**Kick-off: micro metal gear motor**

We need a small brushed DC gear motor with a metal gearbox, for a brand that sells wheels, brackets and robot kits online to hobbyists and schools. Plan for 1,000,000 a year. Its returns come from motors damaged when a wheel is pushed on, stalled too long, or left in a drawer until they no longer start.

**It must fit parts already sold**
- Brackets take a body of 12 x 10 mm, with at most 29 mm behind the mounting face, solder tabs included.
- Two M1.6 screws, 9 mm apart on the long centre line, enter the face by no more than 1 mm.
- A round boss, 3.9 mm across and 0.6 mm high, centres the face. The shaft is in line with it.
- Hubs fit a 3 mm shaft, 2.5 mm over its flat, and need at least 5 mm of flat. The shaft may stand up to 11 mm from the face.

**Performance at 6 V**
- 220 rpm free, 0.13 N m at stall, and 0.032 N m in lasting work on about 1.3 W.
- The host's driver gives 1 A and reverses the motor.
- No more than 3 degrees of free play at the shaft.
- No more than 11 g.

**Loads**
- Lasting: 10 N across the shaft's tip.
- Brief: 0.18 N m at the shaft, 50 N across the tip, and 50 N pushed along the shaft.

**Use**
- Indoors and dry, though hair and dust get into the robot.
- It must start after a year in storage.
- It shares a battery with logic boards and must not reset them.
- Customers solder on two leads and need to see which tab is positive.

We are a precision metal and plastics shop. Our finest gear hob is module 0.3, and we can't grind a bore under 3 mm.

The designer's answer:

**What the brief fixes**

Three cases size the metal: 0.18 N m through the gears, 50 N across the tip, and 50 N along the shaft. Lasting work is far lighter, at 0.032 N m and 10 N. The 12 x 10 mm section decides almost everything else.

**Getting 100:1 inside 12 x 10 mm**

1. *Four spur meshes.* A motor of this diameter runs at about 22,000 rpm, so 220 rpm needs 100:1. Three meshes would need 4.65:1 each. Even with a 10-tooth pinion at module 0.15, that puts the axes 4.2 mm apart with wheels of about 3.65 mm radius, and such a wheel fits the plate only within 2.6 mm of the centre. Four meshes work: 12:35, 11:37, 13:35 and 10:38 give 100.37:1. A planetary train would need internal teeth and several planets in every stage.

2. *Two pins, used in turn.* The output must be in line, so the train goes from the centre to a pin at (-3, 2), back to the centre, out to (3, -2) and back. Every centre distance is √(3² + 2²) = 3.61 mm. The largest wheel on a pin has a tip radius of 2.78 mm and stays 0.17 mm inside the 11.9 x 9.9 mm plates.

3. *An open frame.* That 0.17 mm leaves no room for a housing wall. Three 0.8 mm brass plates stand on two posts and two sleeves, on the diagonal that the pins leave free. Dust and hair can therefore reach the greased teeth, and the model has no cover yet. A film 0.05 mm thick round the plates would still keep to 12 x 10 mm.

4. *Moulded steel gears.* At module 0.3 the centres would be twice as far apart, so our hobs can't make this train. The gears are moulded from 42CrMo4 powder, each cluster in one piece, with rounded roots. All but the motor pinion are hardened.

**Keeping 0.18 N m from breaking small teeth**

5. *The widest face goes last.* At the output wheel the tooth force is 0.18 / 0.00285 = 63 N. The wheel is 1.6 mm wide and 1.57 mm of it meshes. With a form factor of about 0.3, the root stress is 63 / (1.57 x 0.15 x 0.3) = 890 MPa. Lasting work gives about 160 MPa.

6. *The lower pin is the tightest piece.* It is hardened 420 steel, 0.685 mm across, pressed into the front plate and located in the middle one. The tooth load of 67 N acts 1.04 mm from the front plate. For a pin held there and propped at the rear, the moment is about 46 N mm; over the 0.035 mm³ of its 0.71 mm seat that is 1,300 MPa, before the notch at its collar; such steel yields at about 1,400 MPa. The cluster's long bore should move the load toward the plate and lower this. It needs a test, and a 0.8 mm pin if it bends.

**A shaft that survives a wheel being pushed on**

7. *Two bearings far apart.* The shaft runs in a bronze bush in the front plate, and its 1.385 mm tail runs in a collar drawn from the middle plate. The front bush alone, 1.6 mm long, would let the wheel wobble more. The second cluster runs loose on the tail, so it needs no axle of its own.

8. *The tail's root sets the side load.* With 10 N at the tip, the tail bears 10 x 10.1 / 5.0 = 20 N. At the root, 2.5 mm away, that is 50 N mm over 0.26 mm³, or 190 MPa before the notch effect of the 0.25 mm fillet. With 50 N it is 960 MPa, and an estimated 1,300 MPa with the notch: too near the steel's 1,400 MPa to be sure of even briefly, and not bearable as a lasting load. Should the tail bend in a test, it must be thicker, and the second cluster's pinion with it.

9. *The bush takes the push.* The shaft's 3 mm shoulder meets its boss on about 1.34 mm², so 50 N gives 37 MPa. The push never reaches the clusters or the rotor. The boss is also the 3.9 mm locating boss.

**A motor for 6 V and 1 A**

10. *Ferrite magnets.* They are 10 mm long, and I estimate 17.5 µWb per pole. Half of it returns through each side of the 0.5 mm can: 8.75 µWb / (0.5 x 10 mm) = 1.75 T. The steel is nearly full, so stronger magnets would gain little.

11. *Winding.* Three coils of 144 turns give 17.5 µWb x 864 / 2π = 2.4 mN m/A. In delta, 9.7 ohm coils make 6.5 ohm, or about 6.8 with the brushes. Stall is 6 / 6.8 = 0.88 A. With 0.05 A lost to friction, the motor gives 1.99 mN m and runs free at about 22,000 rpm. At 0.92 efficiency per mesh, the shaft gets about 0.143 N m. A motor 2.1 mm shorter would need 180 turns of thinner wire in the same slots, and its shaft would get only 0.125 N m.

12. *Light, silver-faced contacts.* Carbon brushes need boxes and springs that this cap has no room for. Forked bronze leaves with silver faces press on a silver-faced copper commutator, 3 mm across, under a film of contact grease. A ring varistor across its tangs damps sparks at their source.

13. *End play by selection.* Twenty-three laminations and several mouldings add up along the rotor. A thrust washer picked from 0.2 to 0.7 mm sets its total play to 0.15 mm.

**Making a million**

- *Gears:* powder moulding. Cluster bores are lapped after hardening, since we can't grind them; the motor pinion is reamed. The output wheel's D bore is broached, and hardened wheels are sorted into classes with shafts ground to match.
- *Plates:* stamped brass. The bores that set the gear centres are reamed in one jig.
- *Can:* deep-drawn steel, zinc-plated, with grooves and dents that place the magnets.
- *Posts, sleeves, bush:* turned. *Output shaft:* turned from 420 stainless, its flats milled, then hardened and ground.
- *Gear pins:* headed, hardened and ground. *Rotor shaft:* cut from wire, hardened and ground.
- *Thrust washer, commutator ring:* die-cut from sheet.
- *Brushes, terminals, segments, laminations:* stamped from strip.
- *End cap, insulators, commutator hub, thrust cone:* moulded. The hub is glass-filled PPS, to bear soldering.
- *Bought:* oil-filled rotor bushes, magnets, wire, varistor, slot epoxy and M1.4 screws.

**Putting it together**

1. Press the shaft into the lamination stack, coat the slots, and add insulators and commutator. Wind and solder the coils, then add varistor, cone and picked washer.
2. Fit the front bush and magnets in the can. Rivet the brushes to their terminals, and press these and the rear bush into the cap.
3. Insert the rotor and close the cap. The cone lifts the brushes on to the commutator. Stake the can's two tabs and press on the pinion.
4. Stake the posts in the rear plate and screw it to the can, before the gearbox hides the screws.
5. Build the gearbox face down: bush, shaft, output wheel, pins, third and second clusters, sleeves, middle plate, first cluster. Each gear drops over an axle that already stands.
6. Grease it, lower the motor on and drive the two front screws.

Those two screws reopen the gearbox. The staked motor is replaced whole. No leads are fitted; a dimple in the cap marks the positive tab.

**Check against the brief**

| Target | Verdict |
|---|---|
| 12 x 10 mm, 29 mm behind the face | Met: 12 x 10, and 28.1 to the tabs' ends |
| Screws, boss and D-shaft | Met: screws 9 mm apart, boss 3.9 x 0.6 mm, 6.2 mm of flat, tip 9.9 mm from the face. The plate gives each M1.6 screw only 2.3 turns of thread |
| 11 g | Not shown: 10.8 g as drawn, without a fuse. So near the limit, it has to be weighed with one; aluminium sleeves would save 0.16 g |
| 220 rpm, 0.13 N m stall | Speed to be tested: about 220 rpm; the flux is an estimate. Stall torque to be tested too: 0.143 N m on paper, before a fuse takes its share. The winding has to be tried |
| 0.032 N m on 1.3 W | To be tested: 1.3 to 1.4 W |
| 1 A driver | Missed at stall in some positions: it draws 0.88 A in most, but 6 / (9.7 / 2 + 0.3) = 1.2 A where a brush bridges two segments and puts two coils in parallel. A fuse can only lower this. Missed too in a straight reversal from full speed, which draws about 11.7 / 6.8 = 1.7 A for a moment. The driver must limit its current and brake the motor first; the buyer has to be asked whether it can |
| 3 degrees of play | To be tested: estimated 1.9, and it depends on the lapped bores holding 0.015 mm of play |
| 0.18 N m brief | To be tested, for the lower pin and the thin front end of the second cluster |
| 10 N lasting across the tip | To be tested for wear; the tail's root sees about 260 MPa with its notch |
| 50 N across | To be tested: little margin at the tail's root |
| 50 N along | Not shown with the motor held by its face screws: 37 MPa on the bush is little for bronze, but the front plate bends at 25 x 4.5 / 0.69 = 160 MPa. Half-hard C260 yields at about 360 MPa and annealed at about 100, so the plate's temper must be specified. To be tested with it stood on a table, where the solder tabs, 0.6 mm longer than the rear boss, take the push; if they shift, the boss must outreach them |
| Start after a year, no resets, dust | To be tested; the open gears are the weak spot, and must be covered first |
| Two leads, positive marked | Met for the mark; the cap's resistance to soldering heat is to be tested |
| 1,000,000 a year | To be tested: the processes suit it, but lapping and sorting may hold it up |

A held stall puts 5.3 to 7 W into the motor, depending on where it stops, with nothing to cut it off, and so small a body soon gets hot enough to burn fingers. Protection from being stalled too long is therefore missed. Before release the motor needs a resettable fuse that cuts the stall yet carries lasting work. For 0.13 N m the motor must still draw 0.8 A, which leaves the fuse 6 / 0.8 - 6.8 = 0.7 ohm; the slots have room for thicker wire if it needs more. Whether one fuse does both on a warm motor has to be tried, and a place found for it, with only 0.9 mm left behind the tabs. The model has no fuse.

The instructions limit the battery to 6 V and tell the host to brake the motor before a reversal. On 9 V, the stall torque would rise to about 0.22 N m, past what the teeth are meant to see.

design.py (build123d, millimetres) builds the pieces and their assembly, and ends with product, the parts list, where each made piece names the folder of its shop programs. Its other words: bodies: what moves as one, the first standing still; joins: how the copies of a body hold; joints: a tree, each at 0 in the pose drawn; couples: gears, screws, belts and cables; cables: drawn only; order: each copy with the way it comes from, and how far; show: about six seconds of the product at work; in_place: wound, tied or threaded where it sits; yearly: how many are made in a year; spec: the ratings, loads, sizes and flows of such a product; drives: what moves each axis; tolerances: datums, sizes and fits that matter, by piece. Part 1 of 2:

FILE: design.py
"""Micro metal gear motor: an brushed motor with an open four-stage spur gearbox, 100.37 : 1, 6 V.

Pieces are drawn about the motor's axis: Z toward the output, Y toward the keyed flat of the can.
Names that end in _Z are places along that axis, from the can's front face.
"""

from collections import namedtuple
from math import acos, atan2, cos, degrees, pi, radians, sin, tan

from build123d import *


# Fits
PLAY = 0.03  # off the shaft of a slip fit
FINE_PLAY = 0.015  # off a ground shaft that runs in a reamed or broached bore; the gears' centres float by half of it
GRIP = 0.02  # on the shaft of a press fit
FINE_GRIP = 0.01  # the same for ground pins and shafts in small or hard seats, which bear less strain
END_PLAY = 0.05
LEAD_IN, LEAD_L = 0.1, 0.3  # chamfer on what is pressed or slid in; on the end of a shaft it is drawn out to a taper so long
DRAFT = 1  # degrees

# Gearbox frame; its front is the N20 gear motor's standard face
PLATE_W, PLATE_H, PLATE_T, PLATE_R, PLATE_EDGE_R = 11.9, 9.9, 0.8, 0.8, 0.12
REAR_BAY, FRONT_BAY = 2.4, 4.2
MIDDLE_Z = PLATE_T + REAR_BAY
FRONT_Z = MIDDLE_Z + PLATE_T + FRONT_BAY
FACE_Z = FRONT_Z + PLATE_T
MOUNT_X, MOUNT_D, MOUNT_PITCH = 4.5, 1.6, 0.35  # the host's two M1.6 screws, 9 apart
MOUNTS = [(MOUNT_X, 0), (-MOUNT_X, 0)]
CUTAWAY_X, CUTAWAY_Y, CUTAWAY_R = 1.3, 0.2, 1.2
MARK_R = 0.5  # notch that tells the rear plate's way round
POST_X, POST_Y, POST_D = 3.6, 2.95, 3.0
POSTS = [(POST_X, POST_Y), (-POST_X, -POST_Y)]
STEM_BORE = 2.2  # in the middle plate and the sleeves
STEM_D = STEM_BORE - 0.02
PILOT_D, PILOT_H = STEM_BORE - PLAY, 0.4  # collars drawn out of the front plate's back locate it in the sleeves
STEM_END_Z = FRONT_Z - PILOT_H - 3 * END_PLAY  # short of the pilot, so that the screw clamps plates and sleeve
RIVET_D, RIVET_HEAD_D = 1.8, 2.8
POST_THREAD_L, POST_HOLE_L, POST_MOUTH_D = 3.1, 4.0, 1.6
SCREW_D, SCREW_PITCH, SCREW_HEAD_D, SCREW_RIM = 1.4, 0.3, 2.5, 0.15  # countersunk M1.4 precision screw, head 2.5 x 0.7
SCREW_CLEAR_D = 1.5
RECESS_D, RECESS_TIP_D, RECESS_DEPTH, RECESS_W = 1.6, 0.5, 0.7, 0.35
FRONT_SCREW_L, FRONT_SCREW_Z = 4.0, FACE_Z - END_PLAY  # its head lies under the mounting face
FRONT_SINK_D = SCREW_HEAD_D + 2 * (FACE_Z - FRONT_SCREW_Z + SCREW_RIM)
MOTOR_SCREW_L, MOTOR_SCREW_Z = 1.8, PLATE_T + SCREW_RIM  # its tip stays inside the can's collar
MOTOR_SCREW_X = 3.8
MOTOR_SCREWS = [(MOTOR_SCREW_X, 0), (-MOTOR_SCREW_X, 0)]

# Gear train, greased; sizes of teeth are in modules, and each pair is thinned by 0.15 in all for backlash
# Contact ratios are 1.37 to 1.45, and 1.05 or more with all play and the pins' position bands taken up
MODULE, PRESSURE_ANGLE, ROOT_ROUND = 0.15, 20, 0.5
Gear = namedtuple("Gear", "teeth shift addendum dedendum thinning")
MOTOR_PINION, WHEEL_1 = Gear(12, 0.6, 0.9, 1.25, 0.05), Gear(35, -0.05, 1.1, 1.2, 0.1)
PINION_1, WHEEL_2 = Gear(11, 0.45, 0.95, 1.3, 0.05), Gear(37, -0.45, 1.1, 1.2, 0.1)
PINION_2, WHEEL_3 = Gear(13, 0.7, 0.9, 1.3, 0.05), Gear(35, -0.7, 1.1, 1.15, 0.1)
PINION_3, OUTPUT_WHEEL = Gear(10, 0.45, 0.9, 1.3, 0.1), Gear(38, -0.45, 1.1, 1.15, 0.05)
PIN_X, PIN_Y = 3.0, 2.0
UPPER_PIN, LOWER_PIN = (-PIN_X, PIN_Y), (PIN_X, -PIN_Y)
TO_UPPER, TO_LOWER = (degrees(atan2(y, x)) for x, y in (UPPER_PIN, LOWER_PIN))
PIN_BORE = 0.7  # in plates and clusters
PIN_D, PIN_SEAT_D = PIN_BORE - FINE_PLAY, PIN_BORE + FINE_GRIP  # where a pin carries its cluster, and where it is pressed in
PIN_COLLAR_D, BORE_EDGE = 0.9, 0.05
TAIL_BORE, TAIL_COLLAR_D, TAIL_COLLAR_H = 1.4, 2.1, 0.25  # drawn out of the middle plate: the tail's bearing and the second cluster's seat
TAIL_ROOT_R, TAIL_MOUTH = 0.25, 0.15  # fillet at the tail's root, and the second cluster's chamfer that clears it
MOTOR_PINION_Z, MOTOR_PINION_W = 0.9, 1.0
WHEEL_1_W, CLUSTER_1_L = 0.6, 4.5
WHEEL_2_W, CLUSTER_2_L = 0.7, 1.85
WHEEL_3_W, CLUSTER_3_L = 0.8, 2.65
HUB_1_D, HUB_1_L, HUB_3_D, HUB_3_L = 1.6, 0.3, 1.3, 1.25  # keep the first and third wheels off their plates
OUTPUT_WHEEL_W = 1.6
CLUSTER_1_Z = PLATE_T + END_PLAY + HUB_1_L
CLUSTER_2_Z = MIDDLE_Z + PLATE_T + TAIL_COLLAR_H + END_PLAY
CLUSTER_3_Z = MIDDLE_Z + PLATE_T + END_PLAY + HUB_3_L
PIN_SHORT = 0.2  # the upper pin ends inside the rear plate, clear of the can, so that the front plate seats on its sleeves
# Where a pin begins, and where its collar does
UPPER_PIN_Z, UPPER_COLLAR_Z = PIN_SHORT, CLUSTER_1_Z + CLUSTER_1_L + 2 * END_PLAY
LOWER_PIN_Z, LOWER_COLLAR_Z = MIDDLE_Z, CLUSTER_3_Z + CLUSTER_3_L + END_PLAY
PIN_END_Z = FACE_Z - END_PLAY

# Output: 3 mm D-shaft, 2.5 over the flat, in a bush whose flange is the 3.9 locating boss
# The bush takes the thrust both ways: a push from the shaft's shoulder, a pull from the output wheel
OUTPUT_D, BOSS_D, BOSS_H = 3.0, 3.9, 0.6
OUTPUT_L, OUTPUT_END = 9.3, 0.25  # free length beyond the boss, and the tip's chamfer
OUTPUT_FLAT, OUTPUT_FLAT_L = 2.5, 6.2
OUTPUT_BORE, BUSH_SEAT_D, BUSH_RIM_D, BUSH_RIM_T = 2.5, 3.4, 3.8, 0.2  # the rim is rolled over behind the plate
JOURNAL_D, JOURNAL_ROOT_R, TAIL_D = OUTPUT_BORE - FINE_PLAY, 0.1, TAIL_BORE - FINE_PLAY
WHEEL_SEAT_D, WHEEL_SEAT_FLAT, WHEEL_SEAT_R = 2.4, 2.15, 0.2  # the D that drives the output
FLAT_PLAY = 0.02  # the round of the D grips, and its flat slips in
BUSH_Z = FRONT_Z - BUSH_RIM_T
SHOULDER_Z = FACE_Z + BOSS_H + END_PLAY / 2
OUTPUT_WHEEL_Z = BUSH_Z - END_PLAY / 2 - OUTPUT_WHEEL_W
TAIL_Z = MIDDLE_Z - LEAD_IN
TAIL_ROOT_Z = CLUSTER_2_Z + CLUSTER_2_L + 3 * END_PLAY  # the second cluster keeps its end play under any push
TIP_Z = FACE_Z + BOSS_H + OUTPUT_L

# Can
CAN_D, CAN_FLATS, CAN_L = 12.0, 10.0, 16.2
CAN_T = 0.5
CAN_BLEND_R, CAN_FRONT_R = 0.9, 0.8
NOSE_D, NOSE_H, NOSE_R = 4.0, 0.75, 0.3
COLLAR_D, COLLAR_H = 2.1, 0.45  # drawn in round each screw hole
GROOVE_X, GROOVE_Z, GROOVE_L, GROOVE_R, GROOVE_DEPTH, GROOVE_POINT = 2.15, -4.1, 5.1, 0.45, 0.3, 1.0
DENT_Z, DENT_L, DENT_R, DENT_DEPTH = -1.9, 0.9, 0.5, 0.3
KEY_NOTCH_W, KEY_NOTCH_L, KEY_NOTCH_R = 1.7, 1.5, 0.35
TAB_W, TAB_SLIT, TAB_L, TAB_ROOT, TAB_R, TAB_ANGLE = 1.0, 0.5, 1.3, 0.2, 0.3, 50

# End cap and terminals
CAP_T, CAP_BOSS_D, CAP_BOSS_H, CAP_HOLE_D = 1.0, 5.0, 1.3, 1.5
CAP_PLAY, SPIGOT_L, SPIGOT_WALL, SPIGOT_LEAD_IN, CAP_FILLET = 0.02, 2.1, 0.8, 0.25, 0.25
SEAT_D, CRUSH_D, CRUSH_R, CRUSH_RIBS = 3.1, 2.97, 0.3, 6  # ribs in its seat grip the rear bush
KEY_W, KEY_L, KEY_FLANK = 1.6, 1.2, 82
POCKET_X, POCKET_W = 4.8, 2.1
DIMPLE_X, DIMPLE_Y, DIMPLE_D, DIMPLE_DEPTH = 3.7, 2.8, 1.3, 0.35  # marks the positive terminal
TERMINAL_X, TERMINAL_W, TERMINAL_T, TERMINAL_OUT = 3.8, 1.5, 0.3, 1.9
TERMINAL_HOLE_D, TERMINAL_TIP_R = 0.7, 0.6
TERMINAL_HEAD_W, TERMINAL_HEAD_L = 2.5, 2.1
BARB_H, BARB_FROM, BARB_L = 0.08, 0.3, 0.45  # bite into the cap, so that a push on the tab leaves it in place
PEG_D, PEG_H, PEG_HEAD_D, PEG_PITCH = 0.4, 0.18, 0.65, 0.9  # two half-sheared pegs rivet each brush on

# Magnets and rotor
MAGNET_L, MAGNET_EDGE_X, AIR_GAP, GLUE = 10.0, 2.65, 0.2, 0.03
ROTOR_BORE, ROTOR_BUSH_D, ROTOR_BUSH_L = 1.0, 3.0, 1.4
ROTOR_SHAFT_D = ROTOR_BORE - FINE_PLAY
ROTOR_SEAT_D, PINION_BORE = 0.96, 0.97  # pressed on the rotor shaft
ROTOR_SHAFT_Z, ROTOR_SHAFT_L, ROTOR_SHAFT_END = -18.3, 20.4, 0.15
POLES, ROTOR_D, CORE_HUB_D, SPOKE_W, SHOE_T, SLOT_W = 3, 8.0, 2.4, 1.3, 0.62, 1.2
LAMINATIONS, LAMINATION_T, CORE_R = 23, 0.35, 0.2
LOCK_X, LOCK_D, LOCK_H = 3.1, 0.6, 0.15  # a half-sheared peg in each pole locks a lamination to the next, and the last to its insulator
SLOT_LINING = 0.08  # epoxy on the slots' walls
# The turns fill 57 % of a coil's section at the ends, and 48 % in the slots
TURNS, WIRE_D, WIRE_OVER_D = 144, 0.09, 0.105
COIL_FROM, COIL_T, COIL_END, COIL_GAP = 1.2, 1.7, 1.05, 0.2
INSULATOR_T, INSULATOR_SLEEVE_D, GUARD_W = 0.6, 2.2, 3.6
SLEEVE_PROUD = 0.25  # of the end turns and their guards, which then clear the can's collars with the thinnest thrust washer
INSULATOR_L = INSULATOR_T + COIL_END + SLEEVE_PROUD
HUB_D, HUB_FLANGE_D, HUB_FLANGE_T, RIB_W = 2.6, 4.4, 0.7, 0.24
HUB_BORE = ROTOR_SHAFT_D - FINE_GRIP  # a light press, as filled PPS bears little strain; its dogs turn it
SEGMENT_T, SEGMENT_L, SEGMENT_GAP = 0.2, 2.3, 0.3
HUB_L = HUB_FLANGE_T - SEGMENT_T + SEGMENT_L + END_PLAY
TANG_W, TANG_R, HOOK_W, HOOK_L, WRAP_L = 0.5, 3.55, 1.0, 0.35, 0.3  # the wire is wrapped round the tang behind its T-shaped hook
WRAP_R = TANG_R - HOOK_L - WRAP_L / 2
SEGMENT_LEAD = 30  # from a pole to the next segment, which puts a gap square to each pole
DOG_W, DOG_H, DOG_PLAY = 0.5, 0.35, 0.05  # key the commutator to the poles
COMMUTATOR_D = HUB_D + 2 * SEGMENT_T
RING_D, RING_BORE, RING_T = 4.0, COMMUTATOR_D - 0.05, 0.4
VARISTOR_D, VARISTOR_BORE, VARISTOR_T = 5.6, 4.2, 0.5
CONE_D, CONE_TIP_D, CONE_L = COMMUTATOR_D + 2 * GRIP, 2.2, 0.65  # its tip enters between the free brushes, which stand 2.5 apart
WELL_D, WELL_DEPTH = 2.0, 0.2  # in the cone's back, for the scar of its gate
WASHER_D = 2.0
BRUSH_T, BRUSH_R, BRUSH_FOOT, BRUSH_OVER, BRUSH_PRELOAD = 0.08, 0.3, 2.5, 0.7, 4
FINGERS, FINGER_W, FINGER_GAP, FINGER_L = 3, 0.25, 0.15, 1.5
BRUSH_W = FINGERS * FINGER_W + (FINGERS - 1) * FINGER_GAP

STACK_L, STACK_Z = LAMINATIONS * LAMINATION_T, -11.1
FRONT_BUSH_Z = NOSE_H - ROTOR_BUSH_L  # pressed flush with the nose
WASHER_Z = STACK_Z + STACK_L + INSULATOR_L
WASHER_T = FRONT_BUSH_Z - END_PLAY - WASHER_Z  # picked from 0.2 to 0.7 in steps of 0.05, to each rotor's gauged length: this sets its end play
HUB_Z = STACK_Z - INSULATOR_L
TANG_Z = HUB_Z - HUB_FLANGE_T + SEGMENT_T
CONE_Z = HUB_Z - HUB_L
REAR_BUSH_Z = CONE_Z - CONE_L - 2 * END_PLAY - ROTOR_BUSH_L
RING_Z = TANG_Z - 2 * SEGMENT_T - PLAY
BRUSH_Z = (RING_Z - RING_T + TANG_Z - SEGMENT_L - BRUSH_W) / 2  # amid the bare length of the segments
PEGS = [(side * PEG_PITCH / 2, CAN_L + BRUSH_Z + BRUSH_W / 2) for side in (1, -1)]

ON_BASE = (Align.CENTER, Align.CENTER, Align.MIN)


def polar(radius, angle):
    return radius * cos(angle), radius * sin(angle)


def gear_outline(gear):
    """Spur teeth, the first one on +X."""
    teeth, pressure = gear.teeth, radians(PRESSURE_ANGLE)
    pitch_r = MODULE * teeth / 2
    base_r = pitch_r * cos(pressure)
    tip_r = pitch_r + MODULE * (gear.shift + gear.addendum)
    root_r = pitch_r + MODULE * (gear.shift - gear.dedendum)
    thickness = MODULE * (pi / 2 + 2 * gear.shift * tan(pressure) - gear.thinning)

    def half_angle(radius):
        roll = acos(min(base_r / radius, 1))
        return thickness / (2 * pitch_r) + tan(pressure) - pressure - tan(roll) + roll

    form_r = root_r + MODULE * ROOT_ROUND
    radii = (form_r, (form_r + tip_r) / 2, tip_r)  # a flank is the arc through three points of its involute
    with BuildSketch() as outline:
        with BuildLine():
            for k in range(teeth):
                middle, step = 2 * pi * k / teeth, 2 * pi / teeth
                rising = [polar(r, middle - half_angle(r)) for r in radii]
                falling = [polar(r, middle + half_angle(r)) for r in reversed(radii)]
                ThreePointArc(rising)
                ThreePointArc(rising[-1], polar(tip_r, middle), falling[0])
                ThreePointArc(falling)
                ThreePointArc(falling[-1], polar(root_r, middle + step / 2), polar(form_r, middle + step - half_angle(form_r)))
        make_face()
    return outline.sketch


def can_outline(inset=0.0):
    """The motor's section, a circle with two flats, drawn so far inside the can's skin."""
    with BuildSketch() as outline:
        Circle(CAN_D / 2 - inset)
        Rectangle(2 * CAN_D, CAN_FLATS - 2 * inset, mode=Mode.INTERSECT)
        fillet([v for v in outline.vertices() if abs(v.Y) > 1], CAN_BLEND_R - inset)
    return outline.sketch


def slot_outlines(lining=0.0):
    """The three rooms between hub, spokes and pole shoes, less a lining."""
    with BuildSketch() as slots:
        Circle(ROTOR_D / 2 - SHOE_T - lining)
        Circle(CORE_HUB_D / 2 + lining, mode=Mode.SUBTRACT)
        with PolarLocations(0, POLES):
            Rectangle(ROTOR_D / 2, SPOKE_W + 2 * lining, align=(Align.MIN, Align.CENTER), mode=Mode.SUBTRACT)
        fillet(slots.vertices(), CORE_R - lining)
    return slots.sketch


def core_outline(lining=0.0):
    """Hub, three spokes and their pole shoes."""
    with BuildSketch() as outline:
        Circle(ROTOR_D / 2)
        add(slot_outlines(lining), mode=Mode.SUBTRACT)
        with PolarLocations(ROTOR_D / 2, POLES, start_angle=180 / POLES):
            Rectangle(ROTOR_D / 2, SLOT_W, mode=Mode.SUBTRACT)
        fillet([v for v in outline.vertices(Select.LAST) if abs(v.Y) > 0.01], CORE_R)
    return outline.sketch


def turned(profile):
    """A solid of revolution about Z from (diameter, z) corners."""
    with BuildPart() as body:
        with BuildSketch(Plane.XZ):
            Polygon([(d / 2, z) for d, z in profile], align=None)
        revolve(axis=Axis.Z)
    return body.part


def ring(outside, bore, length, edge=0.0):
    with BuildPart() as body:
        with BuildSketch():
            Circle(outside / 2)
            Circle(bore / 2, mode=Mode.SUBTRACT)
        extrude(amount=length)
        if edge:
            chamfer(body.edges().filter_by(GeomType.CIRCLE), edge)
    return body.part


# ---------------------------------------------------------------- gearbox frame


def plate_outline():
    with BuildSketch() as outline:
        RectangleRounded(PLATE_W, PLATE_H, PLATE_R)
    return outline.sketch


def rear_outline():
    with BuildSketch() as outline:
        add(plate_outline())
        with Locations((0, -PLATE_H / 2)):
            Circle(MARK_R, mode=Mode.SUBTRACT)
    return outline.sketch


def middle_outline():
    with BuildSketch() as outline:
        Rectangle(PLATE_W, PLATE_H)
        with Locations((-CUTAWAY_X, CUTAWAY_Y)):  # room for the long pinion
            Rectangle(PLATE_W, PLATE_H, align=(Align.MAX, Align.MIN), mode=Mode.SUBTRACT)
        inner, *outer = outline.vertices().sort_by_distance((0, 0, 0))
        fillet(outer, PLATE_R)
        fillet(outline.vertices().sort_by_distance(inner)[0], CUTAWAY_R)
    return outline.sketch


def plate_blank(outline):
    """Its edges are rounded by the die and the tumbler."""
    with BuildPart() as blank:
        extrude(outline, amount=PLATE_T)
        fillet(blank.faces().filter_by(Plane.XY).edges(), PLATE_EDGE_R)
    return blank.part


def make_rear_plate():
    with BuildPart() as plate:
        add(plate_blank(rear_outline()))
        Hole(NOSE_D / 2)
        with Locations(UPPER_PIN):
            Hole(PIN_BORE / 2)
        with Locations(Plane.XY.offset(PLATE_T)), Locations(*MOTOR_SCREWS):
            CounterSinkHole(SCREW_CLEAR_D / 2, SCREW_HEAD_D / 2, counter_sink_angle=90)
        with Locations(*[Location((x, y, 0), (180, 0, 0)) for x, y in POSTS]):
            CounterSinkHole(RIVET_D / 2, RIVET_HEAD_D / 2, counter_sink_angle=90)
    return plate.part


def make_middle_plate():
    with BuildPart() as plate:
        add(plate_blank(middle_outline()))
        Cylinder(TAIL_COLLAR_D / 2, PLATE_T + TAIL_COLLAR_H, align=ON_BASE)
        Hole(TAIL_BORE / 2)
        with Locations(LOWER_PIN):
            Hole(PIN_BORE / 2)
        with Locations(*POSTS):
            Hole(STEM_BORE / 2)
    return plate.part


def make_front_plate():
    with BuildPart() as plate:
        add(plate_blank(plate_outline()))
        with BuildSketch(), Locations(*POSTS):
            Circle(PILOT_D / 2)
        extrude(amount=-PILOT_H)
        Hole(BUSH_SEAT_D / 2)
        with Locations(UPPER_PIN, LOWER_PIN):
            Hole(PIN_BORE / 2)
        with Locations(*MOUNTS):
            Hole(MOUNT_D / 2)
        with Locations(Plane.XY.offset(PLATE_T)), Locations(*POSTS):
            CounterSinkHole(SCREW_CLEAR_D / 2, FRONT_SINK_D / 2, counter_sink_angle=90)
    return plate.part


def make_post(staked=True):
    """From the rear plate's back. The tail is spread into that plate's countersink."""
    tail = RIVET_D - PLAY
    cone = (RIVET_HEAD_D - tail) / 2
    head_volume = pi * cone * (RIVET_HEAD_D**2 + RIVET_HEAD_D * tail + tail**2) / 12
    proud = head_volume / (pi * tail**2 / 4) - cone
    end = [(0, 0), (RIVET_HEAD_D, 0), (tail, cone)] if staked else [(0, -proud), (tail, -proud)]
    with BuildPart() as post:
        add(turned([*end, (tail, PLATE_T), (POST_D, PLATE_T), (POST_D, MIDDLE_Z), (STEM_D, MIDDLE_Z),
                    (STEM_D, STEM_END_Z - LEAD_L), (STEM_D - 2 * LEAD_IN, STEM_END_Z), (0, STEM_END_Z)]))
        with Locations((0, 0, STEM_END_Z)):
            Hole(SCREW_D / 2, POST_THREAD_L)
            CounterSinkHole((SCREW_D - SCREW_PITCH) / 2, POST_MOUTH_D / 2, POST_HOLE_L, counter_sink_angle=90)
    return post.part


def make_spacer_sleeve():
    with BuildPart() as sleeve:
        add(ring(POST_D, STEM_BORE, FRONT_BAY))
        chamfer(sleeve.edges().filter_by(GeomType.CIRCLE).group_by(SortBy.RADIUS)[0], LEAD_IN)
    return sleeve.part


def make_output_bush(staked=True):
    """From its rear thrust face. It is pressed in up to its boss; its rim is then rolled over on a mandrel, which sizes the bore."""
    body, boss_z = BUSH_SEAT_D + GRIP, BUSH_RIM_T + PLATE_T
    top, taper = boss_z + BOSS_H, BUSH_SEAT_D - 2 * LEAD_IN
    proud = BUSH_RIM_T * (BUSH_RIM_D**2 - OUTPUT_BORE**2) / (((body + taper) / 2) ** 2 - OUTPUT_BORE**2)
    rim = [(OUTPUT_BORE, 0), (BUSH_RIM_D, 0), (BUSH_RIM_D, BUSH_RIM_T)] if staked else [(OUTPUT_BORE, BUSH_RIM_T - proud), (taper, BUSH_RIM_T - proud)]
    with BuildPart() as bush:
        add(turned([*rim, (body, BUSH_RIM_T), (body, boss_z), (BOSS_D, boss_z), (BOSS_D, top), (OUTPUT_BORE, top)]))
        chamfer(bush.faces().sort_by(Axis.Z)[-1].edges(), LEAD_IN)
    return bush.part


def countersunk_screw(length):
    """The top of the head lies on z = 0."""
    head = SCREW_RIM + (SCREW_HEAD_D - SCREW_D) / 2
    with BuildPart() as screw:
        add(turned([(0, 0), (0, -length), (SCREW_D - SCREW_PITCH, -length), (SCREW_D, SCREW_PITCH / 2 - length), (SCREW_D, -head),
                    (SCREW_HEAD_D, -SCREW_RIM), (SCREW_HEAD_D, 0)]))
        for wing in (Plane.XZ, Plane.YZ):  # cross recess
            with BuildSketch(wing):
                Polygon((-RECESS_D / 2, 0), (-RECESS_TIP_D / 2, -RECESS_DEPTH), (RECESS_TIP_D / 2, -RECESS_DEPTH), (RECESS_D / 2, 0), align=None)
            extrude(amount=RECESS_W / 2, both=True, mode=Mode.SUBTRACT)
    return screw.part


def make_front_screw():
    return countersunk_screw(FRONT_SCREW_L)


def make_motor_screw():
    return countersunk_screw(MOTOR_SCREW_L)


# ---------------------------------------------------------------- gear train


def pin_profile(start, collar, stock=0.0):
    """From the pin's rear end. Its collar stops on the front plate and sets the cluster's end play."""
    axle, seat, taper = PIN_D + 2 * stock, PIN_SEAT_D + 2 * stock, LEAD_L * (1 + stock / LEAD_IN)
    corners = [(0, start), (PIN_D - 2 * LEAD_IN, start), (axle, start + taper), (axle, collar), (PIN_COLLAR_D, collar), (PIN_COLLAR_D, FRONT_Z),
               (seat, FRONT_Z), (seat, PIN_END_Z - taper), (PIN_SEAT_D - 2 * LEAD_IN, PIN_END_Z), (0, PIN_END_Z)]
    return [(d, z - start) for d, z in corners]


def make_upper_pin():
    return turned(pin_profile(UPPER_PIN_Z, UPPER_COLLAR_Z))


def make_lower_pin():
    return turned(pin_profile(LOWER_PIN_Z, LOWER_COLLAR_Z))


def cluster(large, width, small, length, turn, bore, mouth, stock, hub=None):
    """A wheel on z = 0, the pinion that it drives and a hub behind it, in one piece; stock is left in the bore for sizing."""
    with BuildPart() as body:
        extrude(gear_outline(large), amount=width)
        with BuildSketch(Plane.XY.offset(width)):
            add(gear_outline(small), rotation=turn)
        extrude(amount=length - width)
        if hub:
            with BuildSketch():
                Circle(hub[0] / 2)
            extrude(amount=-hub[1])
        with Locations((0, 0, length)):
            CounterSinkHole(bore / 2 - stock, bore / 2 + mouth, counter_sink_angle=90)
    return body.part


def make_motor_pinion(bore=PINION_BORE):
    with BuildPart() as pinion:
        extrude(gear_outline(MOTOR_PINION), amount=MOTOR_PINION_W)
        Hole(bore / 2)
    return pinion.part


def make_first_cluster_gear(stock=0.0):
    return cluster(WHEEL_1, WHEEL_1_W, PINION_1, CLUSTER_1_L, -180 / WHEEL_1.teeth, PIN_BORE, BORE_EDGE, stock, hub=(HUB_1_D, HUB_1_L))


def make_second_cluster_gear(stock=0.0):
    return cluster(WHEEL_2, WHEEL_2_W, PINION_2, CLUSTER_2_L, 180 - 180 / WHEEL_2.teeth, TAIL_BORE, TAIL_MOUTH, stock)


def make_third_cluster_gear(stock=0.0):
    return cluster(WHEEL_3, WHEEL_3_W, PINION_3, CLUSTER_3_L, -180 / WHEEL_3.teeth, PIN_BORE, BORE_EDGE, stock, hub=(HUB_3_D, HUB_3_L))


def wheel_seat():
    """The D-shaped bore of the output wheel; its flat lies toward -Y."""
    with BuildSketch() as seat:
        Circle(WHEEL_SEAT_D / 2)
        with Locations((0, WHEEL_SEAT_D / 2 - WHEEL_SEAT_FLAT)):
            Rectangle(OUTPUT_D, OUTPUT_D, align=(Align.CENTER, Align.MAX), mode=Mode.SUBTRACT)
        fillet(seat.vertices().group_by(Axis.Y)[0], WHEEL_SEAT_R)
    return seat.sketch


def make_output_wheel(stock=0.0):
    with BuildPart() as wheel:
        with BuildSketch():
            add(gear_outline(OUTPUT_WHEEL), rotation=TO_LOWER + 180 / OUTPUT_WHEEL.teeth)
        extrude(amount=OUTPUT_WHEEL_W)
        with BuildSketch():
            add(wheel_seat())
            if stock:
                offset(amount=-stock)
        extrude(amount=OUTPUT_WHEEL_W, mode=Mode.SUBTRACT)
        chamfer([edge for face in wheel.faces().filter_by(Plane.XY) for edge in face.inner_wires()[0].edges()], BORE_EDGE + stock)
    return wheel.part


def make_output_shaft():
    """From the end of its tail, which carries the second cluster and runs in the middle plate."""
    seat = WHEEL_SEAT_D + FINE_GRIP
    root_z, journal_z, shoulder_z, tip_z = (z - TAIL_Z for z in (TAIL_ROOT_Z, OUTPUT_WHEEL_Z + OUTPUT_WHEEL_W, SHOULDER_Z, TIP_Z))
    with BuildPart() as shaft:
        add(turned([(0, 0), (TAIL_D - 2 * LEAD_IN, 0), (TAIL_D, LEAD_L), (TAIL_D, root_z), (seat - 2 * LEAD_IN, root_z), (seat, root_z + LEAD_L),
                    (seat, journal_z), (JOURNAL_D, journal_z), (JOURNAL_D, shoulder_z), (OUTPUT_D, shoulder_z), (OUTPUT_D, tip_z), (0, tip_z)]))
        for z, radius in ((root_z, TAIL_ROOT_R), (shoulder_z, JOURNAL_ROOT_R)):
            fillet(shaft.edges().filter_by(GeomType.CIRCLE).sort_by_distance((0, 0, z))[0], radius)
        chamfer(shaft.edges().sort_by(Axis.Z)[-1], OUTPUT_END)
        with BuildSketch(Plane.XY.offset(tip_z)), Locations((0, OUTPUT_D / 2 - OUTPUT_FLAT)):
            Rectangle(OUTPUT_D, OUTPUT_D, align=(Align.CENTER, Align.MAX))
        extrude(amount=-OUTPUT_FLAT_L, mode=Mode.SUBTRACT)
        with BuildSketch(Plane.XY.offset(root_z)), Locations((0, WHEEL_SEAT_D / 2 - WHEEL_SEAT_FLAT + FLAT_PLAY)):
            Rectangle(OUTPUT_D, OUTPUT_D, align=(Align.CENTER, Align.MAX))
        extrude(amount=journal_z - root_z, mode=Mode.SUBTRACT)
    return shaft.part


# ---------------------------------------------------------------- can, magnets, cap


def cup(inset, length):
    """The room within the drawn cup's skin (inset 0) or within its wall (inset CAN_T)."""
    with BuildPart() as body:
        with BuildSketch(Plane.XY.offset(-inset)):
            add(can_outline(inset))
        extrude(amount=inset - length)
        fillet(body.edges().group_by(Axis.Z)[-1], CAN_FRONT_R - inset)
    return body.part


def groove_tool():
    """Round at the front, pointed at the rear; its axis is Z."""
    with BuildPart() as tool:
        with BuildSketch(Plane.XZ):
            with BuildLine():
                RadiusArc((0, 0), (GROOVE_R, -GROOVE_R), GROOVE_R)
                Line((GROOVE_R, -GROOVE_R), (GROOVE_R, GROOVE_POINT - GROOVE_L))
                TangentArc((GROOVE_R, GROOVE_POINT - GROOVE_L), (0, -GROOVE_L), tangent=(0, -1))
                Line((0, -GROOVE_L), (0, 0))
            make_face()
        revolve(axis=Axis.Z)
    return tool.part


def tab_section(angle):
    """A staking tab in the plane XZ, turned in by that angle."""
    root = (CAN_D / 2 - CAN_T / 2, TAB_L - CAN_L)
    radius = TAB_R + CAN_T / 2
    with BuildSketch() as section:
        with BuildLine():
            if angle:
                stub = Line(root, (root[0], root[1] - TAB_ROOT))
                bend = JernArc(stub @ 1, (0, -1), radius, -angle)
                PolarLine(bend @ 1, TAB_L - TAB_ROOT - bend.length, -90 - angle)
            else:
                Line(root, (root[0], -CAN_L))
        trace(line_width=CAN_T)
    return section.sketch


def key_notch():
    """The notch in the can's rim that takes the cap's key, with a rounded mouth; in the plane XZ."""
    with BuildSketch(Plane.XZ) as notch:
        with Locations((0, -CAN_L)):
            Rectangle(KEY_NOTCH_W, 2 * KEY_NOTCH_L)
            Rectangle(CAN_D / 2, KEY_NOTCH_L, align=(Align.CENTER, Align.MAX))
        fillet([v for v in notch.vertices() if abs(v.X) < KEY_NOTCH_W], KEY_NOTCH_R)
    return notch.sketch


def make_can(staked=True):
    """The front face lies on z = 0. Grooves and dents are pressed in over a mandrel after the draw; the tabs are staked over the cap."""
    with BuildPart() as tab:
        with BuildSketch(Plane.XZ):
            add(tab_section(TAB_ANGLE * staked))
        revolve(axis=Axis.Z)
        Box(2 * CAN_D, TAB_W, 4 * CAN_L, mode=Mode.INTERSECT)
    with BuildPart() as can:
        add(cup(0, CAN_L))
        add(cup(CAN_T, CAN_L + 1), mode=Mode.SUBTRACT)
        Cylinder((NOSE_D - PLAY) / 2, NOSE_H, align=ON_BASE)
        with Locations(*[(x, y, -CAN_T - COLLAR_H) for x, y in MOTOR_SCREWS]):
            Cylinder(COLLAR_D / 2, COLLAR_H, align=ON_BASE)
        Hole(ROTOR_BUSH_D / 2)
        fillet(can.edges().filter_by(GeomType.CIRCLE).sort_by_distance((0, 0, -CAN_T))[0], NOSE_R)
        with Locations(*MOTOR_SCREWS):
            Hole(SCREW_D / 2)
        extrude(key_notch(), amount=-CAN_FLATS, mode=Mode.SUBTRACT)
        with Locations((0, 0, -CAN_L)):
            Box(2 * CAN_D, TAB_W + 2 * TAB_SLIT, 2 * TAB_L, mode=Mode.SUBTRACT)
        add(tab.part)
        if staked:
            groove_y, dent_x = CAN_FLATS / 2 + GROOVE_R - GROOVE_DEPTH, CAN_D / 2 + DENT_R - DENT_DEPTH
            for inset, mode in ((CAN_T, Mode.ADD), (0, Mode.SUBTRACT)):
                with BuildPart(mode=mode):
                    with Locations((0, 0, GROOVE_Z)), GridLocations(2 * GROOVE_X, 2 * (groove_y - inset), 2, 2):
                        add(groove_tool())
                    with Locations((0, 0, DENT_Z)), PolarLocations(dent_x - inset, 2):
                        Cone(DENT_R, DENT_R / 4, DENT_L, align=ON_BASE)
                    if inset:
                        add(cup(CAN_T / 2, CAN_L), mode=Mode.INTERSECT)
    return can.part


def make_magnet():
    with BuildPart() as magnet:
        with BuildSketch():
            add(can_outline(CAN_T + GLUE))
            Circle(ROTOR_D / 2 + AIR_GAP, mode=Mode.SUBTRACT)
            with Locations((MAGNET_EDGE_X, 0)):
                Rectangle(CAN_D, CAN_D, align=(Align.MIN, Align.CENTER), mode=Mode.INTERSECT)
        extrude(amount=MAGNET_L)
    return magnet.part


def tab_pockets(reach):
    """The room over the two ledges that the can's tabs are staked on, out to that radius."""
    wall_r = CAN_D / 2 - CAN_T
    ledge_z = TAB_L - TAB_ROOT - TAB_R * tan(radians(TAB_ANGLE / 2))
    foot_z = ledge_z - (wall_r - POCKET_X) / tan(radians(TAB_ANGLE))
    with BuildPart() as pockets:
        with BuildSketch(Plane.XZ):
            Polygon((POCKET_X, -CAP_T), (reach, -CAP_T), (reach, ledge_z), (wall_r, ledge_z), (POCKET_X, foot_z), align=None)
        revolve(axis=Axis.Z)
        with BuildSketch(Plane.YZ), Locations((0, -CAP_T)):
            Trapezoid(POCKET_W, CAP_T + TAB_L, 90 - 3 * DRAFT, align=(Align.CENTER, Align.MIN))
        extrude(amount=2 * reach, both=True, mode=Mode.INTERSECT)
    return pockets.part


def make_end_cap():
    """The face that meets the can's rim lies on z = 0; the spigot points to +z."""
    with BuildPart() as cap:
        extrude(can_outline(), amount=-CAP_T, taper=DRAFT)
        chamfer(cap.edges().group_by(Axis.Z)[0], LEAD_IN)
        with BuildSketch(Plane.XY.offset(-CAP_T)):  # bearing boss
            Circle(CAP_BOSS_D / 2)
        extrude(amount=-CAP_BOSS_H, taper=DRAFT)
        chamfer(cap.edges().group_by(Axis.Z)[0], LEAD_IN)
        fillet(cap.faces().filter_by(Plane.XY).sort_by(Axis.Z)[1].inner_wires()[0].edges(), CAP_FILLET)
        with BuildSketch():  # spigot; its ends back the terminals
            add(can_outline(CAN_T + CAP_PLAY))
            with BuildSketch(mode=Mode.SUBTRACT):
                Circle(CAN_D / 2 - CAN_T - CAP_PLAY - SPIGOT_WALL)
                Rectangle(2 * TERMINAL_X + TERMINAL_T, CAN_FLATS - 2 * (CAN_T + CAP_PLAY + SPIGOT_WALL), mode=Mode.INTERSECT)
        extrude(amount=SPIGOT_L)
        floor = cap.faces().filter_by(Plane.XY).sort_by_distance((0, 0, 0))[0]
        fillet([edge for edge in floor.edges() if abs(edge.center().Y) > TERMINAL_HEAD_W], CAP_FILLET)
        chamfer(cap.faces().sort_by(Axis.Z)[-1].outer_wire().edges(), SPIGOT_LEAD_IN)
        with BuildSketch(Plane.XZ.offset(-CAN_FLATS / 2)):  # key
            Trapezoid(KEY_W, KEY_L, KEY_FLANK, align=(Align.CENTER, Align.MIN))
        extrude(amount=CAN_T + SPIGOT_WALL / 2)
        add(tab_pockets(CAN_D), mode=Mode.SUBTRACT)
        with BuildSketch():  # bush seat
            Circle(SEAT_D / 2)
            with PolarLocations(CRUSH_D / 2 + CRUSH_R, CRUSH_RIBS):
                Circle(CRUSH_R, mode=Mode.SUBTRACT)
        extrude(amount=REAR_BUSH_Z + CAN_L, mode=Mode.SUBTRACT)
        Hole(CAP_HOLE_D / 2)
        with BuildSketch(), PolarLocations(TERMINAL_X, 2):
            Rectangle(TERMINAL_T, TERMINAL_W)
        extrude(amount=-CAP_T, mode=Mode.SUBTRACT)
        with Locations((DIMPLE_X, DIMPLE_Y, -CAP_T)):
            Hole(DIMPLE_D / 2, DIMPLE_DEPTH)
    return cap.part


def make_terminal(staked=True):
    """Flat; its shoulders lie on y = 0 and the solder tab points to -y."""
    length = CAP_T + TERMINAL_OUT
    with BuildPart() as terminal:
        with BuildSketch() as outline:
            Rectangle(TERMINAL_HEAD_W, TERMINAL_HEAD_L, align=(Align.CENTER, Align.MIN))
            Rectangle(TERMINAL_W + GRIP, length, align=(Align.CENTER, Align.MAX))
            fillet(outline.vertices().group_by(Axis.Y)[0], TERMINAL_TIP_R)
            fillet(outline.vertices().group_by(Axis.Y)[-1], TERMINAL_T)
            with Locations((0, -BARB_FROM)):
                Trapezoid(TERMINAL_W + 2 * BARB_H, BARB_L, degrees(atan2(BARB_L, BARB_H)), rotation=180, align=(Align.CENTER, Align.MIN))
            with Locations((0, TERMINAL_W / 2 - length)):
                Circle(TERMINAL_HOLE_D / 2, mode=Mode.SUBTRACT)
        extrude(amount=TERMINAL_T)
        with BuildSketch(), Locations(*PEGS):
            Circle(PEG_D / 2)
        extrude(amount=PEG_H, mode=Mode.SUBTRACT)
        with Locations(*[(x, y, TERMINAL_T) for x, y in PEGS]):
            Cylinder(PEG_D / 2, BRUSH_T if staked else PEG_H, align=ON_BASE)
            if staked:
                with Locations((0, 0, BRUSH_T)):
                    Cylinder(PEG_HEAD_D / 2, (PEG_H - BRUSH_T) * (PEG_D / PEG_HEAD_D) ** 2, align=ON_BASE)
    return terminal.part


def make_brush():
    """A forked leaf, drawn about the commutator's axis: the foot lies on the terminal, the fingers on the commutator."""
    foot_x, leaf_y = TERMINAL_X - TERMINAL_T / 2, COMMUTATOR_D / 2 + BRUSH_T
    with BuildPart() as brush:
        with BuildSketch() as section:
            Polygon((-BRUSH_OVER, leaf_y), (-BRUSH_OVER, leaf_y - BRUSH_T), (foot_x - BRUSH_T, leaf_y - BRUSH_T), (foot_x - BRUSH_T, leaf_y - BRUSH_FOOT),
                    (foot_x, leaf_y - BRUSH_FOOT), (foot_x, leaf_y), align=None)
            fillet(section.vertices().sort_by_distance((foot_x, leaf_y, 0))[0], BRUSH_R + BRUSH_T)
            fillet(section.vertices().sort_by_distance((foot_x - BRUSH_T, leaf_y - BRUSH_T, 0))[0], BRUSH_R)
        extrude(amount=BRUSH_W)
        with BuildSketch(Plane.XZ), Locations((-BRUSH_OVER, BRUSH_W / 2)), GridLocations(0, FINGER_W + FINGER_GAP, 1, FINGERS - 1):
            SlotOverall(2 * FINGER_L, FINGER_GAP)
        extrude(amount=-COMMUTATOR_D, mode=Mode.SUBTRACT)
        with BuildSketch(Plane.YZ.offset(foot_x)), Locations(*[(x, BRUSH_W / 2) for x, _ in PEGS]):
            Circle((PEG_D + PLAY) / 2)
        extrude(amount=-BRUSH_T, mode=Mode.SUBTRACT)
    return brush.part


def make_rotor_bush():
    return ring(ROTOR_BUSH_D + GRIP, ROTOR_BORE, ROTOR_BUSH_L, edge=LEAD_IN)


# ---------------------------------------------------------------- rotor


def make_rotor_shaft():
    with BuildPart() as shaft:
        Cylinder(ROTOR_SHAFT_D / 2, ROTOR_SHAFT_L, align=ON_BASE)
        chamfer(shaft.edges().filter_by(GeomType.CIRCLE), ROTOR_SHAFT_END)
    return shaft.part


def make_lamination():
    with BuildPart() as lamination:
        extrude(core_outline(), amount=LAMINATION_T)
        with Locations(Plane.XY.offset(LAMINATION_T)), PolarLocations(LOCK_X, POLES):
            Hole(LOCK_D / 2, LOCK_H)
        with BuildSketch(), PolarLocations(LOCK_X, POLES):
            Circle(LOCK_D / 2)
        extrude(amount=-LOCK_H)
        Hole(ROTOR_SEAT_D / 2)
    return lamination.part


def make_slot_coat():
    """Epoxy on the walls of the slot about -X, up to the lips of its opening."""
    with BuildPart() as coat:
        with BuildSketch():
            add(slot_outlines().faces().sort_by(Axis.X)[0])
            add(slot_outlines(SLOT_LINING), mode=Mode.SUBTRACT)
            with Locations((-ROTOR_D / 2, 0)):
                Rectangle(ROTOR_D / 2, SLOT_W + 3 * CORE_R, mode=Mode.SUBTRACT)
        extrude(amount=STACK_L)
    return coat.part


def make_core_insulator():
    """Keeps the wire off one end of the stack; its sleeve spaces the thrust washer or the commutator."""
    with BuildPart() as insulator:
        extrude(core_outline(SLOT_LINING), amount=INSULATOR_T)
        with BuildSketch(Plane.XY.offset(INSULATOR_T)):
            Circle(INSULATOR_SLEEVE_D / 2)
        extrude(amount=INSULATOR_L - INSULATOR_T, taper=DRAFT)
        with BuildSketch(Plane.XY.offset(INSULATOR_T)):  # guards hold the end turns in
            with PolarLocations(ROTOR_D / 2, POLES):
                Rectangle(ROTOR_D / 2, GUARD_W)
            Circle(ROTOR_D / 2, mode=Mode.INTERSECT)
            Circle(ROTOR_D / 2 - SHOE_T - SLOT_LINING, mode=Mode.SUBTRACT)
        extrude(amount=COIL_END)
        with BuildSketch(Plane.XY.offset(INSULATOR_L)), PolarLocations(0, POLES):  # notches for the hub's dogs
            Rectangle(INSULATOR_SLEEVE_D, DOG_W + DOG_PLAY, align=(Align.MIN, Align.CENTER))
        extrude(amount=-DOG_H - DOG_PLAY, mode=Mode.SUBTRACT)
        with BuildSketch(), PolarLocations(LOCK_X, POLES):  # pits for the stack's pegs
            Circle((LOCK_D + DOG_PLAY) / 2)
        extrude(amount=LOCK_H + DOG_PLAY, mode=Mode.SUBTRACT)
        Hole(ROTOR_SEAT_D / 2)
    return insulator.part


def make_coil():
    """The turns round the spoke on +X, about the middle of the stack, and the start of the wire, wrapped round its tang."""
    length, tang_z = STACK_L + 2 * INSULATOR_T, TANG_Z - SEGMENT_T / 2 - STACK_Z - STACK_L / 2
    tang = Plane.YZ.rotated((0, 0, SEGMENT_LEAD)).offset(WRAP_R)
    with BuildPart() as coil:
        with BuildSketch(Plane.YZ.offset(COIL_FROM)):
            RectangleRounded(SPOKE_W + 2 * COIL_T, length + 2 * COIL_END, COIL_END)
            Rectangle(SPOKE_W + 2 * SLOT_LINING, length, mode=Mode.SUBTRACT)
        extrude(amount=ROTOR_D / 2)
        with BuildSketch():  # within the lining, and its own half of each slot
            Circle(ROTOR_D / 2 - SHOE_T - SLOT_LINING)
            with Locations((COIL_GAP / 2 / sin(pi / POLES), 0)):
                Polygon((0, 0), polar(2 * ROTOR_D, -pi / POLES), polar(2 * ROTOR_D, pi / POLES), align=None, mode=Mode.INTERSECT)
        extrude(amount=length, both=True, mode=Mode.INTERSECT)
        with BuildSketch(), PolarLocations(WRAP_R, 1, start_angle=SEGMENT_LEAD):
            Circle(WIRE_OVER_D / 2)
        extrude(amount=tang_z + SEGMENT_T / 2 + WIRE_OVER_D / 2)
        with BuildSketch(tang), Locations((0, tang_z)):
            RectangleRounded(TANG_W + 2 * WIRE_OVER_D, SEGMENT_T + 2 * WIRE_OVER_D, WIRE_OVER_D)
            Rectangle(TANG_W, SEGMENT_T, mode=Mode.SUBTRACT)
        extrude(amount=WRAP_L / 2, both=True)
    return coil.part


def segment_sector():
    """The share of the commutator's circle that the segment about +X takes."""
    half = pi / POLES - SEGMENT_GAP / COMMUTATOR_D
    with BuildSketch() as sector:
        Polygon((0, 0), polar(2 * COMMUTATOR_D, -half), polar(2 * COMMUTATOR_D, half), align=None)
    return sector.sketch


def make_commutator_hub():
    """The flange stands on z = 0. Its recesses take the tangs; three ribs part the segments and seat the ring."""
    with BuildPart() as hub:
        Cylinder(HUB_FLANGE_D / 2, HUB_FLANGE_T, align=ON_BASE)
        with BuildSketch(Plane.XY.offset(HUB_FLANGE_T)), PolarLocations(HUB_FLANGE_D / 2, POLES):
            Rectangle(HUB_FLANGE_D, TANG_W + 2 * PLAY)
        extrude(amount=-SEGMENT_T, mode=Mode.SUBTRACT)
        Cylinder(HUB_D / 2, HUB_L, align=ON_BASE)
        with BuildSketch(Plane.XY.offset(HUB_FLANGE_T)):
            with PolarLocations(HUB_D / 2, POLES, start_angle=180 / POLES):
                Rectangle(HUB_D / 2, RIB_W)
            Circle(COMMUTATOR_D / 2, mode=Mode.INTERSECT)
        extrude(amount=SEGMENT_T + PLAY + RING_T)
        with BuildSketch(), PolarLocations(0, POLES, start_angle=SEGMENT_LEAD):  # dogs
            Rectangle(INSULATOR_SLEEVE_D / 2, DOG_W, align=(Align.MIN, Align.CENTER))
        extrude(amount=-DOG_H)
        Hole(HUB_BORE / 2)
    return hub.part


def segment_section(length, reach):
    """A segment in the plane XZ: along the hub, and out along the tang."""
    middle = HUB_D / 2 + SEGMENT_T / 2

    def lift(radius):
        return SEGMENT_T / 2 + (TANG_R - radius) * tan(radians(DRAFT))

    with BuildSketch() as section:
        with BuildLine():
            FilletPolyline((middle, length), (middle, lift(middle)), (reach, lift(reach)), radius=1.5 * SEGMENT_T)
        trace(line_width=SEGMENT_T)
    return section.sketch


def make_commutator_segment():
    """A third of the commutator, about +X; the tang lies on z = 0."""
    with BuildPart() as segment:
        with BuildSketch(Plane.XZ):
            add(segment_section(SEGMENT_L, TANG_R))
        revolve(axis=Axis.Z)
        with BuildPart(mode=Mode.INTERSECT):
            with BuildSketch(Plane.XY.offset(2 * SEGMENT_T + PLAY)):
                add(segment_sector())
            extrude(amount=SEGMENT_L)
            with Locations((HUB_D / 4, 0, 0)):  # tang
                Box(TANG_R, TANG_W, 2 * SEGMENT_T + PLAY, align=(Align.MIN, Align.CENTER, Align.MIN))
            with Locations((TANG_R - HOOK_L, 0, 0)):  # hook
                Box(2 * HOOK_L, HOOK_W, 2 * SEGMENT_T, align=(Align.MIN, Align.CENTER, Align.MIN))
    return segment.part


def make_commutator_ring():
    return ring(RING_D, RING_BORE, RING_T)


def make_varistor():
    return ring(VARISTOR_D, VARISTOR_BORE, VARISTOR_T)


def make_thrust_washer():
    return ring(WASHER_D, ROTOR_BORE, WASHER_T)


def make_thrust_cone():
    """The rotor's rear thrust face. It lifts the brushes on to the commutator as the cap goes on."""
    return turned([(ROTOR_SEAT_D, WELL_DEPTH), (WELL_D, WELL_DEPTH), (WELL_D, 0), (CONE_D, 0), (CONE_D, END_PLAY), (CONE_TIP_D, CONE_L), (ROTOR_SEAT_D, CONE_L)])


# ---------------------------------------------------------------- assembly

MOTOR = Location(Plane((0, 0, CAN_FLATS / 2), x_dir=(-1, 0, 0), z_dir=(0, 1, 0)))
CENTRE = (0, 0)
POLE_ANGLES = [90 + k * 360 / POLES for k in range(POLES)]


def at(z, xy=CENTRE, turn=0.0, back=False):
    """A place along the motor; back turns the piece's Z toward the rear."""
    return MOTOR * Pos(*xy, z) * Rot(0, 0, turn) * Rot(180 * back, 0, 0)


def gap_toward(angle, gear):
    return angle + 180 / gear.teeth


def spot(z, xy=CENTRE):
    return [round(v, 3) for v in at(z, xy).position]

if __name__ == "__main__":
    post, spacer_sleeve, front_screw, motor_screw = make_post(), make_spacer_sleeve(), make_front_screw(), make_motor_screw()
    magnet, terminal, brush, rotor_bush = make_magnet(), make_terminal(), make_brush(), make_rotor_bush()
    lamination, slot_coat, core_insulator = make_lamination(), make_slot_coat(), make_core_insulator()
    coil, commutator_segment = make_coil(), make_commutator_segment()
    upright = Location(Plane((TERMINAL_X + TERMINAL_T / 2, 0, 0), x_dir=(0, -1, 0), z_dir=(-1, 0, 0)))
    assembly = Compound(children=[
        at(0) * make_can(),  # Can-1
        *[at(DENT_Z - MAGNET_L, turn=turn) * magnet for turn in (0, 180)],  # Magnet
        *[at(z) * rotor_bush for z in (FRONT_BUSH_Z, REAR_BUSH_Z)],  # Rotor bush
        at(-CAN_L) * make_end_cap(),  # End cap-1
        *[at(-CAN_L, turn=turn) * upright * terminal for turn in (0, 180)],  # Terminal
        *[at(BRUSH_Z, turn=turn) * brush for turn in (0, 180)],  # Brush
        at(ROTOR_SHAFT_Z) * make_rotor_shaft(),  # Rotor shaft-1
        *[at(STACK_Z + k * LAMINATION_T, turn=POLE_ANGLES[0]) * lamination for k in range(LAMINATIONS)],  # Lamination
        *[at(STACK_Z, turn=turn) * slot_coat for turn in POLE_ANGLES],  # Slot coat
        at(STACK_Z + STACK_L, turn=POLE_ANGLES[0]) * core_insulator,  # Core insulator-1
        at(STACK_Z, turn=POLE_ANGLES[0], back=True) * core_insulator,  # Core insulator-2
        *[at(STACK_Z + STACK_L / 2, turn=turn) * coil for turn in POLE_ANGLES],  # Coil
        at(HUB_Z, turn=POLE_ANGLES[0] + SEGMENT_LEAD, back=True) * make_commutator_hub(),  # Commutator hub-1
        *[at(TANG_Z, turn=turn + SEGMENT_LEAD, back=True) * commutator_segment for turn in POLE_ANGLES],  # Commutator segment
        at(RING_Z, back=True) * make_commutator_ring(),  # Commutator ring-1
        at(TANG_Z - SEGMENT_T, back=True) * make_varistor(),  # Varistor-1
        at(WASHER_Z) * make_thrust_washer(),  # Thrust washer-1
        at(CONE_Z, back=True) * make_thrust_cone(),  # Thrust cone-1
        at(MOTOR_PINION_Z, turn=TO_UPPER) * make_motor_pinion(),  # Motor pinion-1
        at(0) * make_rear_plate(),  # Rear plate-1
        at(MIDDLE_Z) * make_middle_plate(),  # Middle plate-1
        at(FRONT_Z) * make_front_plate(),  # Front plate-1
        *[at(0, xy) * post for xy in POSTS],  # Post
        *[at(MIDDLE_Z + PLATE_T, xy) * spacer_sleeve for xy in POSTS],  # Spacer sleeve
        *[at(MOTOR_SCREW_Z, xy) * motor_screw for xy in MOTOR_SCREWS],  # Motor screw
        *[at(FRONT_SCREW_Z, xy) * front_screw for xy in POSTS],  # Front screw
        at(BUSH_Z) * make_output_bush(),  # Output bush-1
        at(UPPER_PIN_Z, UPPER_PIN) * make_upper_pin(),  # Upper pin-1
        at(LOWER_PIN_Z, LOWER_PIN) * make_lower_pin(),  # Lower pin-1
        at(CLUSTER_1_Z, UPPER_PIN, gap_toward(TO_LOWER, WHEEL_1)) * make_first_cluster_gear(),  # First cluster gear-1
        at(CLUSTER_2_Z, CENTRE, gap_toward(TO_UPPER, WHEEL_2)) * make_second_cluster_gear(),  # Second cluster gear-1
        at(CLUSTER_3_Z, LOWER_PIN, gap_toward(TO_UPPER, WHEEL_3)) * make_third_cluster_gear(),  # Third cluster gear-1
        at(OUTPUT_WHEEL_Z) * make_output_wheel(),  # Output wheel-1
        at(TAIL_Z) * make_output_shaft(),  # Output shaft-1
    ])

FORWARD, BACKWARD = [0, 1, 0], [0, -1, 0]
STACK = [f"Lamination-{k + 1}" for k in range(LAMINATIONS)]
COATS = [f"Slot coat-{k + 1}" for k in range(POLES)]
COILS = [f"Coil-{k + 1}" for k in range(POLES)]
SEGMENTS = [f"Commutator segment-{k + 1}" for k in range(POLES)]
GEAR_STEEL = {"material": "alloy steel 42CrMo4", "finish": "steel"}


def made(name, material, finish, **words):
    return {name: {"folder": name.lower().replace(" ", "_"), "material": material, "finish": finish, **words}}


def thread(male, d, pitch, xy, z0, z1):
    return {"male": male, "d": d, "pitch": pitch, "from": [*xy, z0], "to": [*xy, z1]}


def screw_entry(length, grams):
    return {"bought": f"countersunk cross-recess precision screw M1.4 x {length:g}, head 2.5 x 0.7, with thread lock patch", "material": "cold-heading steel C10C", "finish": "nickel", "grams": grams,
            "threads": [thread(True, SCREW_D, SCREW_PITCH, CENTRE, (SCREW_D - SCREW_HEAD_D) / 2 - SCREW_RIM, -length)]}


def hinge(name, xy):
    return {"name": name, "type": "hinge", "on": "frame", "moves": name, "at": spot(0, xy), "axis": FORWARD}


def mesh(fast, slow, pinion_copy, wheel_copy, small, large):
    return {"follows": fast, "drive": slow, "ratio": -large.teeth / small.teeth, "between": [pinion_copy, wheel_copy]}


def coil_end(pole):
    """From a coil's last turn to the next tang's wrap. Its two segments flank the gap that stands square to its pole,
    so a brush on a flat's side turns its current round just as the pole passes the middle of a magnet."""
    start, tang = pole + 10, pole + SEGMENT_LEAD + 360 / POLES
    head_z, free_z, free_r = STACK_Z - INSULATOR_T - COIL_END, HUB_Z - 0.2, HUB_FLANGE_D / 2 + 0.3
    steps = round((tang - start) / 20)
    run = [(free_z, free_r, start + (tang - start) * k / steps) for k in range(1, steps)]
    places = [(head_z, WRAP_R, start), *run, (TANG_Z + WIRE_OVER_D, WRAP_R, tang - 4)]
    return {"d": WIRE_D, "finish": "copper", "through": [["rotor", spot(z, polar(radius, radians(turn)))] for z, radius, turn in places]}


def band(at_point, size, **words):
    return {"at": list(at_point), "size": size, **words}


def plate_bands(centre_d, centre_size, pins, pin_size):
    """The bores that set the gears' centres, reamed in one jig; the pins are placed from the centre bore."""
    return {"datums": [[0, -PLATE_H / 3, 0], [centre_d / 2, 0, PLATE_T / 2]],
            "features": [band((*CENTRE, PLATE_T / 2), centre_size), *[band((*xy, PLATE_T / 2), pin_size, position=0.04) for xy in pins]]}


def put(copies, way, travel):
    return {"put": copies if isinstance(copies, list) else [copies], "from": way, "travel": travel}


product = {
    "name": "Micro metal gear motor",
    "yearly": 1000000,
    "pieces": {
        **made("Can", "steel DC01", "zinc steel", set=True, threads=[thread(False, SCREW_D, SCREW_PITCH, xy, 0, -CAN_T - COLLAR_H) for xy in MOTOR_SCREWS]),
        **made("End cap", "PA6-GF30", "black plastic"),
        **made("Terminal", "brass C260", "tin", set=True),
        **made("Brush", "phosphor bronze", "silver", flexible=True),
        **made("Rotor shaft", "stainless steel 420", "steel"),
        **made("Lamination", "electrical steel M270-35A", "grey steel"),
        **made("Core insulator", "PA6", "white plastic"),
        **made("Commutator hub", "PPS-GF40", "brown plastic"),  # bears the soldering of the tangs
        **made("Commutator segment", "copper", "silver"),
        **made("Commutator ring", "card", "red plastic"),
        **made("Thrust washer", "PET", "black plastic"),
        **made("Thrust cone", "PA6", "white plastic"),
        **made("Rear plate", "brass C260", "brass"),
        **made("Middle plate", "brass C260", "brass"),
        **made("Front plate", "brass C260", "brass", threads=[thread(False, MOUNT_D, MOUNT_PITCH, xy, PLATE_T, 0) for xy in MOUNTS]),
        **made("Post", "brass C260", "brass", set=True, threads=[thread(False, SCREW_D, SCREW_PITCH, CENTRE, STEM_END_Z, STEM_END_Z - POST_THREAD_L)]),
        **made("Spacer sleeve", "brass C360", "brass"),
        **made("Output bush", "phosphor bronze", "bronze", set=True),
        **made("Upper pin", "stainless steel 420", "steel"),
        **made("Lower pin", "stainless steel 420", "steel"),
        **made("Motor pinion", **GEAR_STEEL),
        **made("First cluster gear", **GEAR_STEEL),
        **made("Second cluster gear", **GEAR_STEEL),
        **made("Third cluster gear", **GEAR_STEEL),
        **made("Output wheel", **GEAR_STEEL),
        **made("Output shaft", "stainless steel 420", "stainless steel"),
        "Rotor bush": {"bought": "sintered bronze bush 1 x 3 x 1.4, oil-filled", "material": "sintered bronze", "finish": "bronze", "grams": 0.06},
        # Both magnets are magnetised in the can, one with north inside and one with south
        "Magnet": {"bought": "ferrite Y30 arc magnet, 11 outside, 8.4 inside, 10 long, magnetised radially", "material": "ferrite", "finish": "dark grey", "grams": 0.59},
        # A coil is drawn as the body that its turns fill
        "Coil": {"bought": f"enamelled copper wire {WIRE_D} mm, {TURNS} turns, 9.7 ohm", "material": "copper", "finish": "copper", "grams": 0.21},
        "Slot coat": {"bought": "insulating epoxy resin, class B, applied as powder and fused", "material": "resin", "finish": "green plastic", "grams": 0.009},
        "Varistor": {"bought": "ring varistor 5.6 x 4.2 x 0.5, three electrodes, 12 V", "material": "ceramic", "finish": "dark grey", "grams": 0.03},
        "Front screw": screw_entry(FRONT_SCREW_L, 0.05),
        "Motor screw": screw_entry(MOTOR_SCREW_L, 0.03),
    },
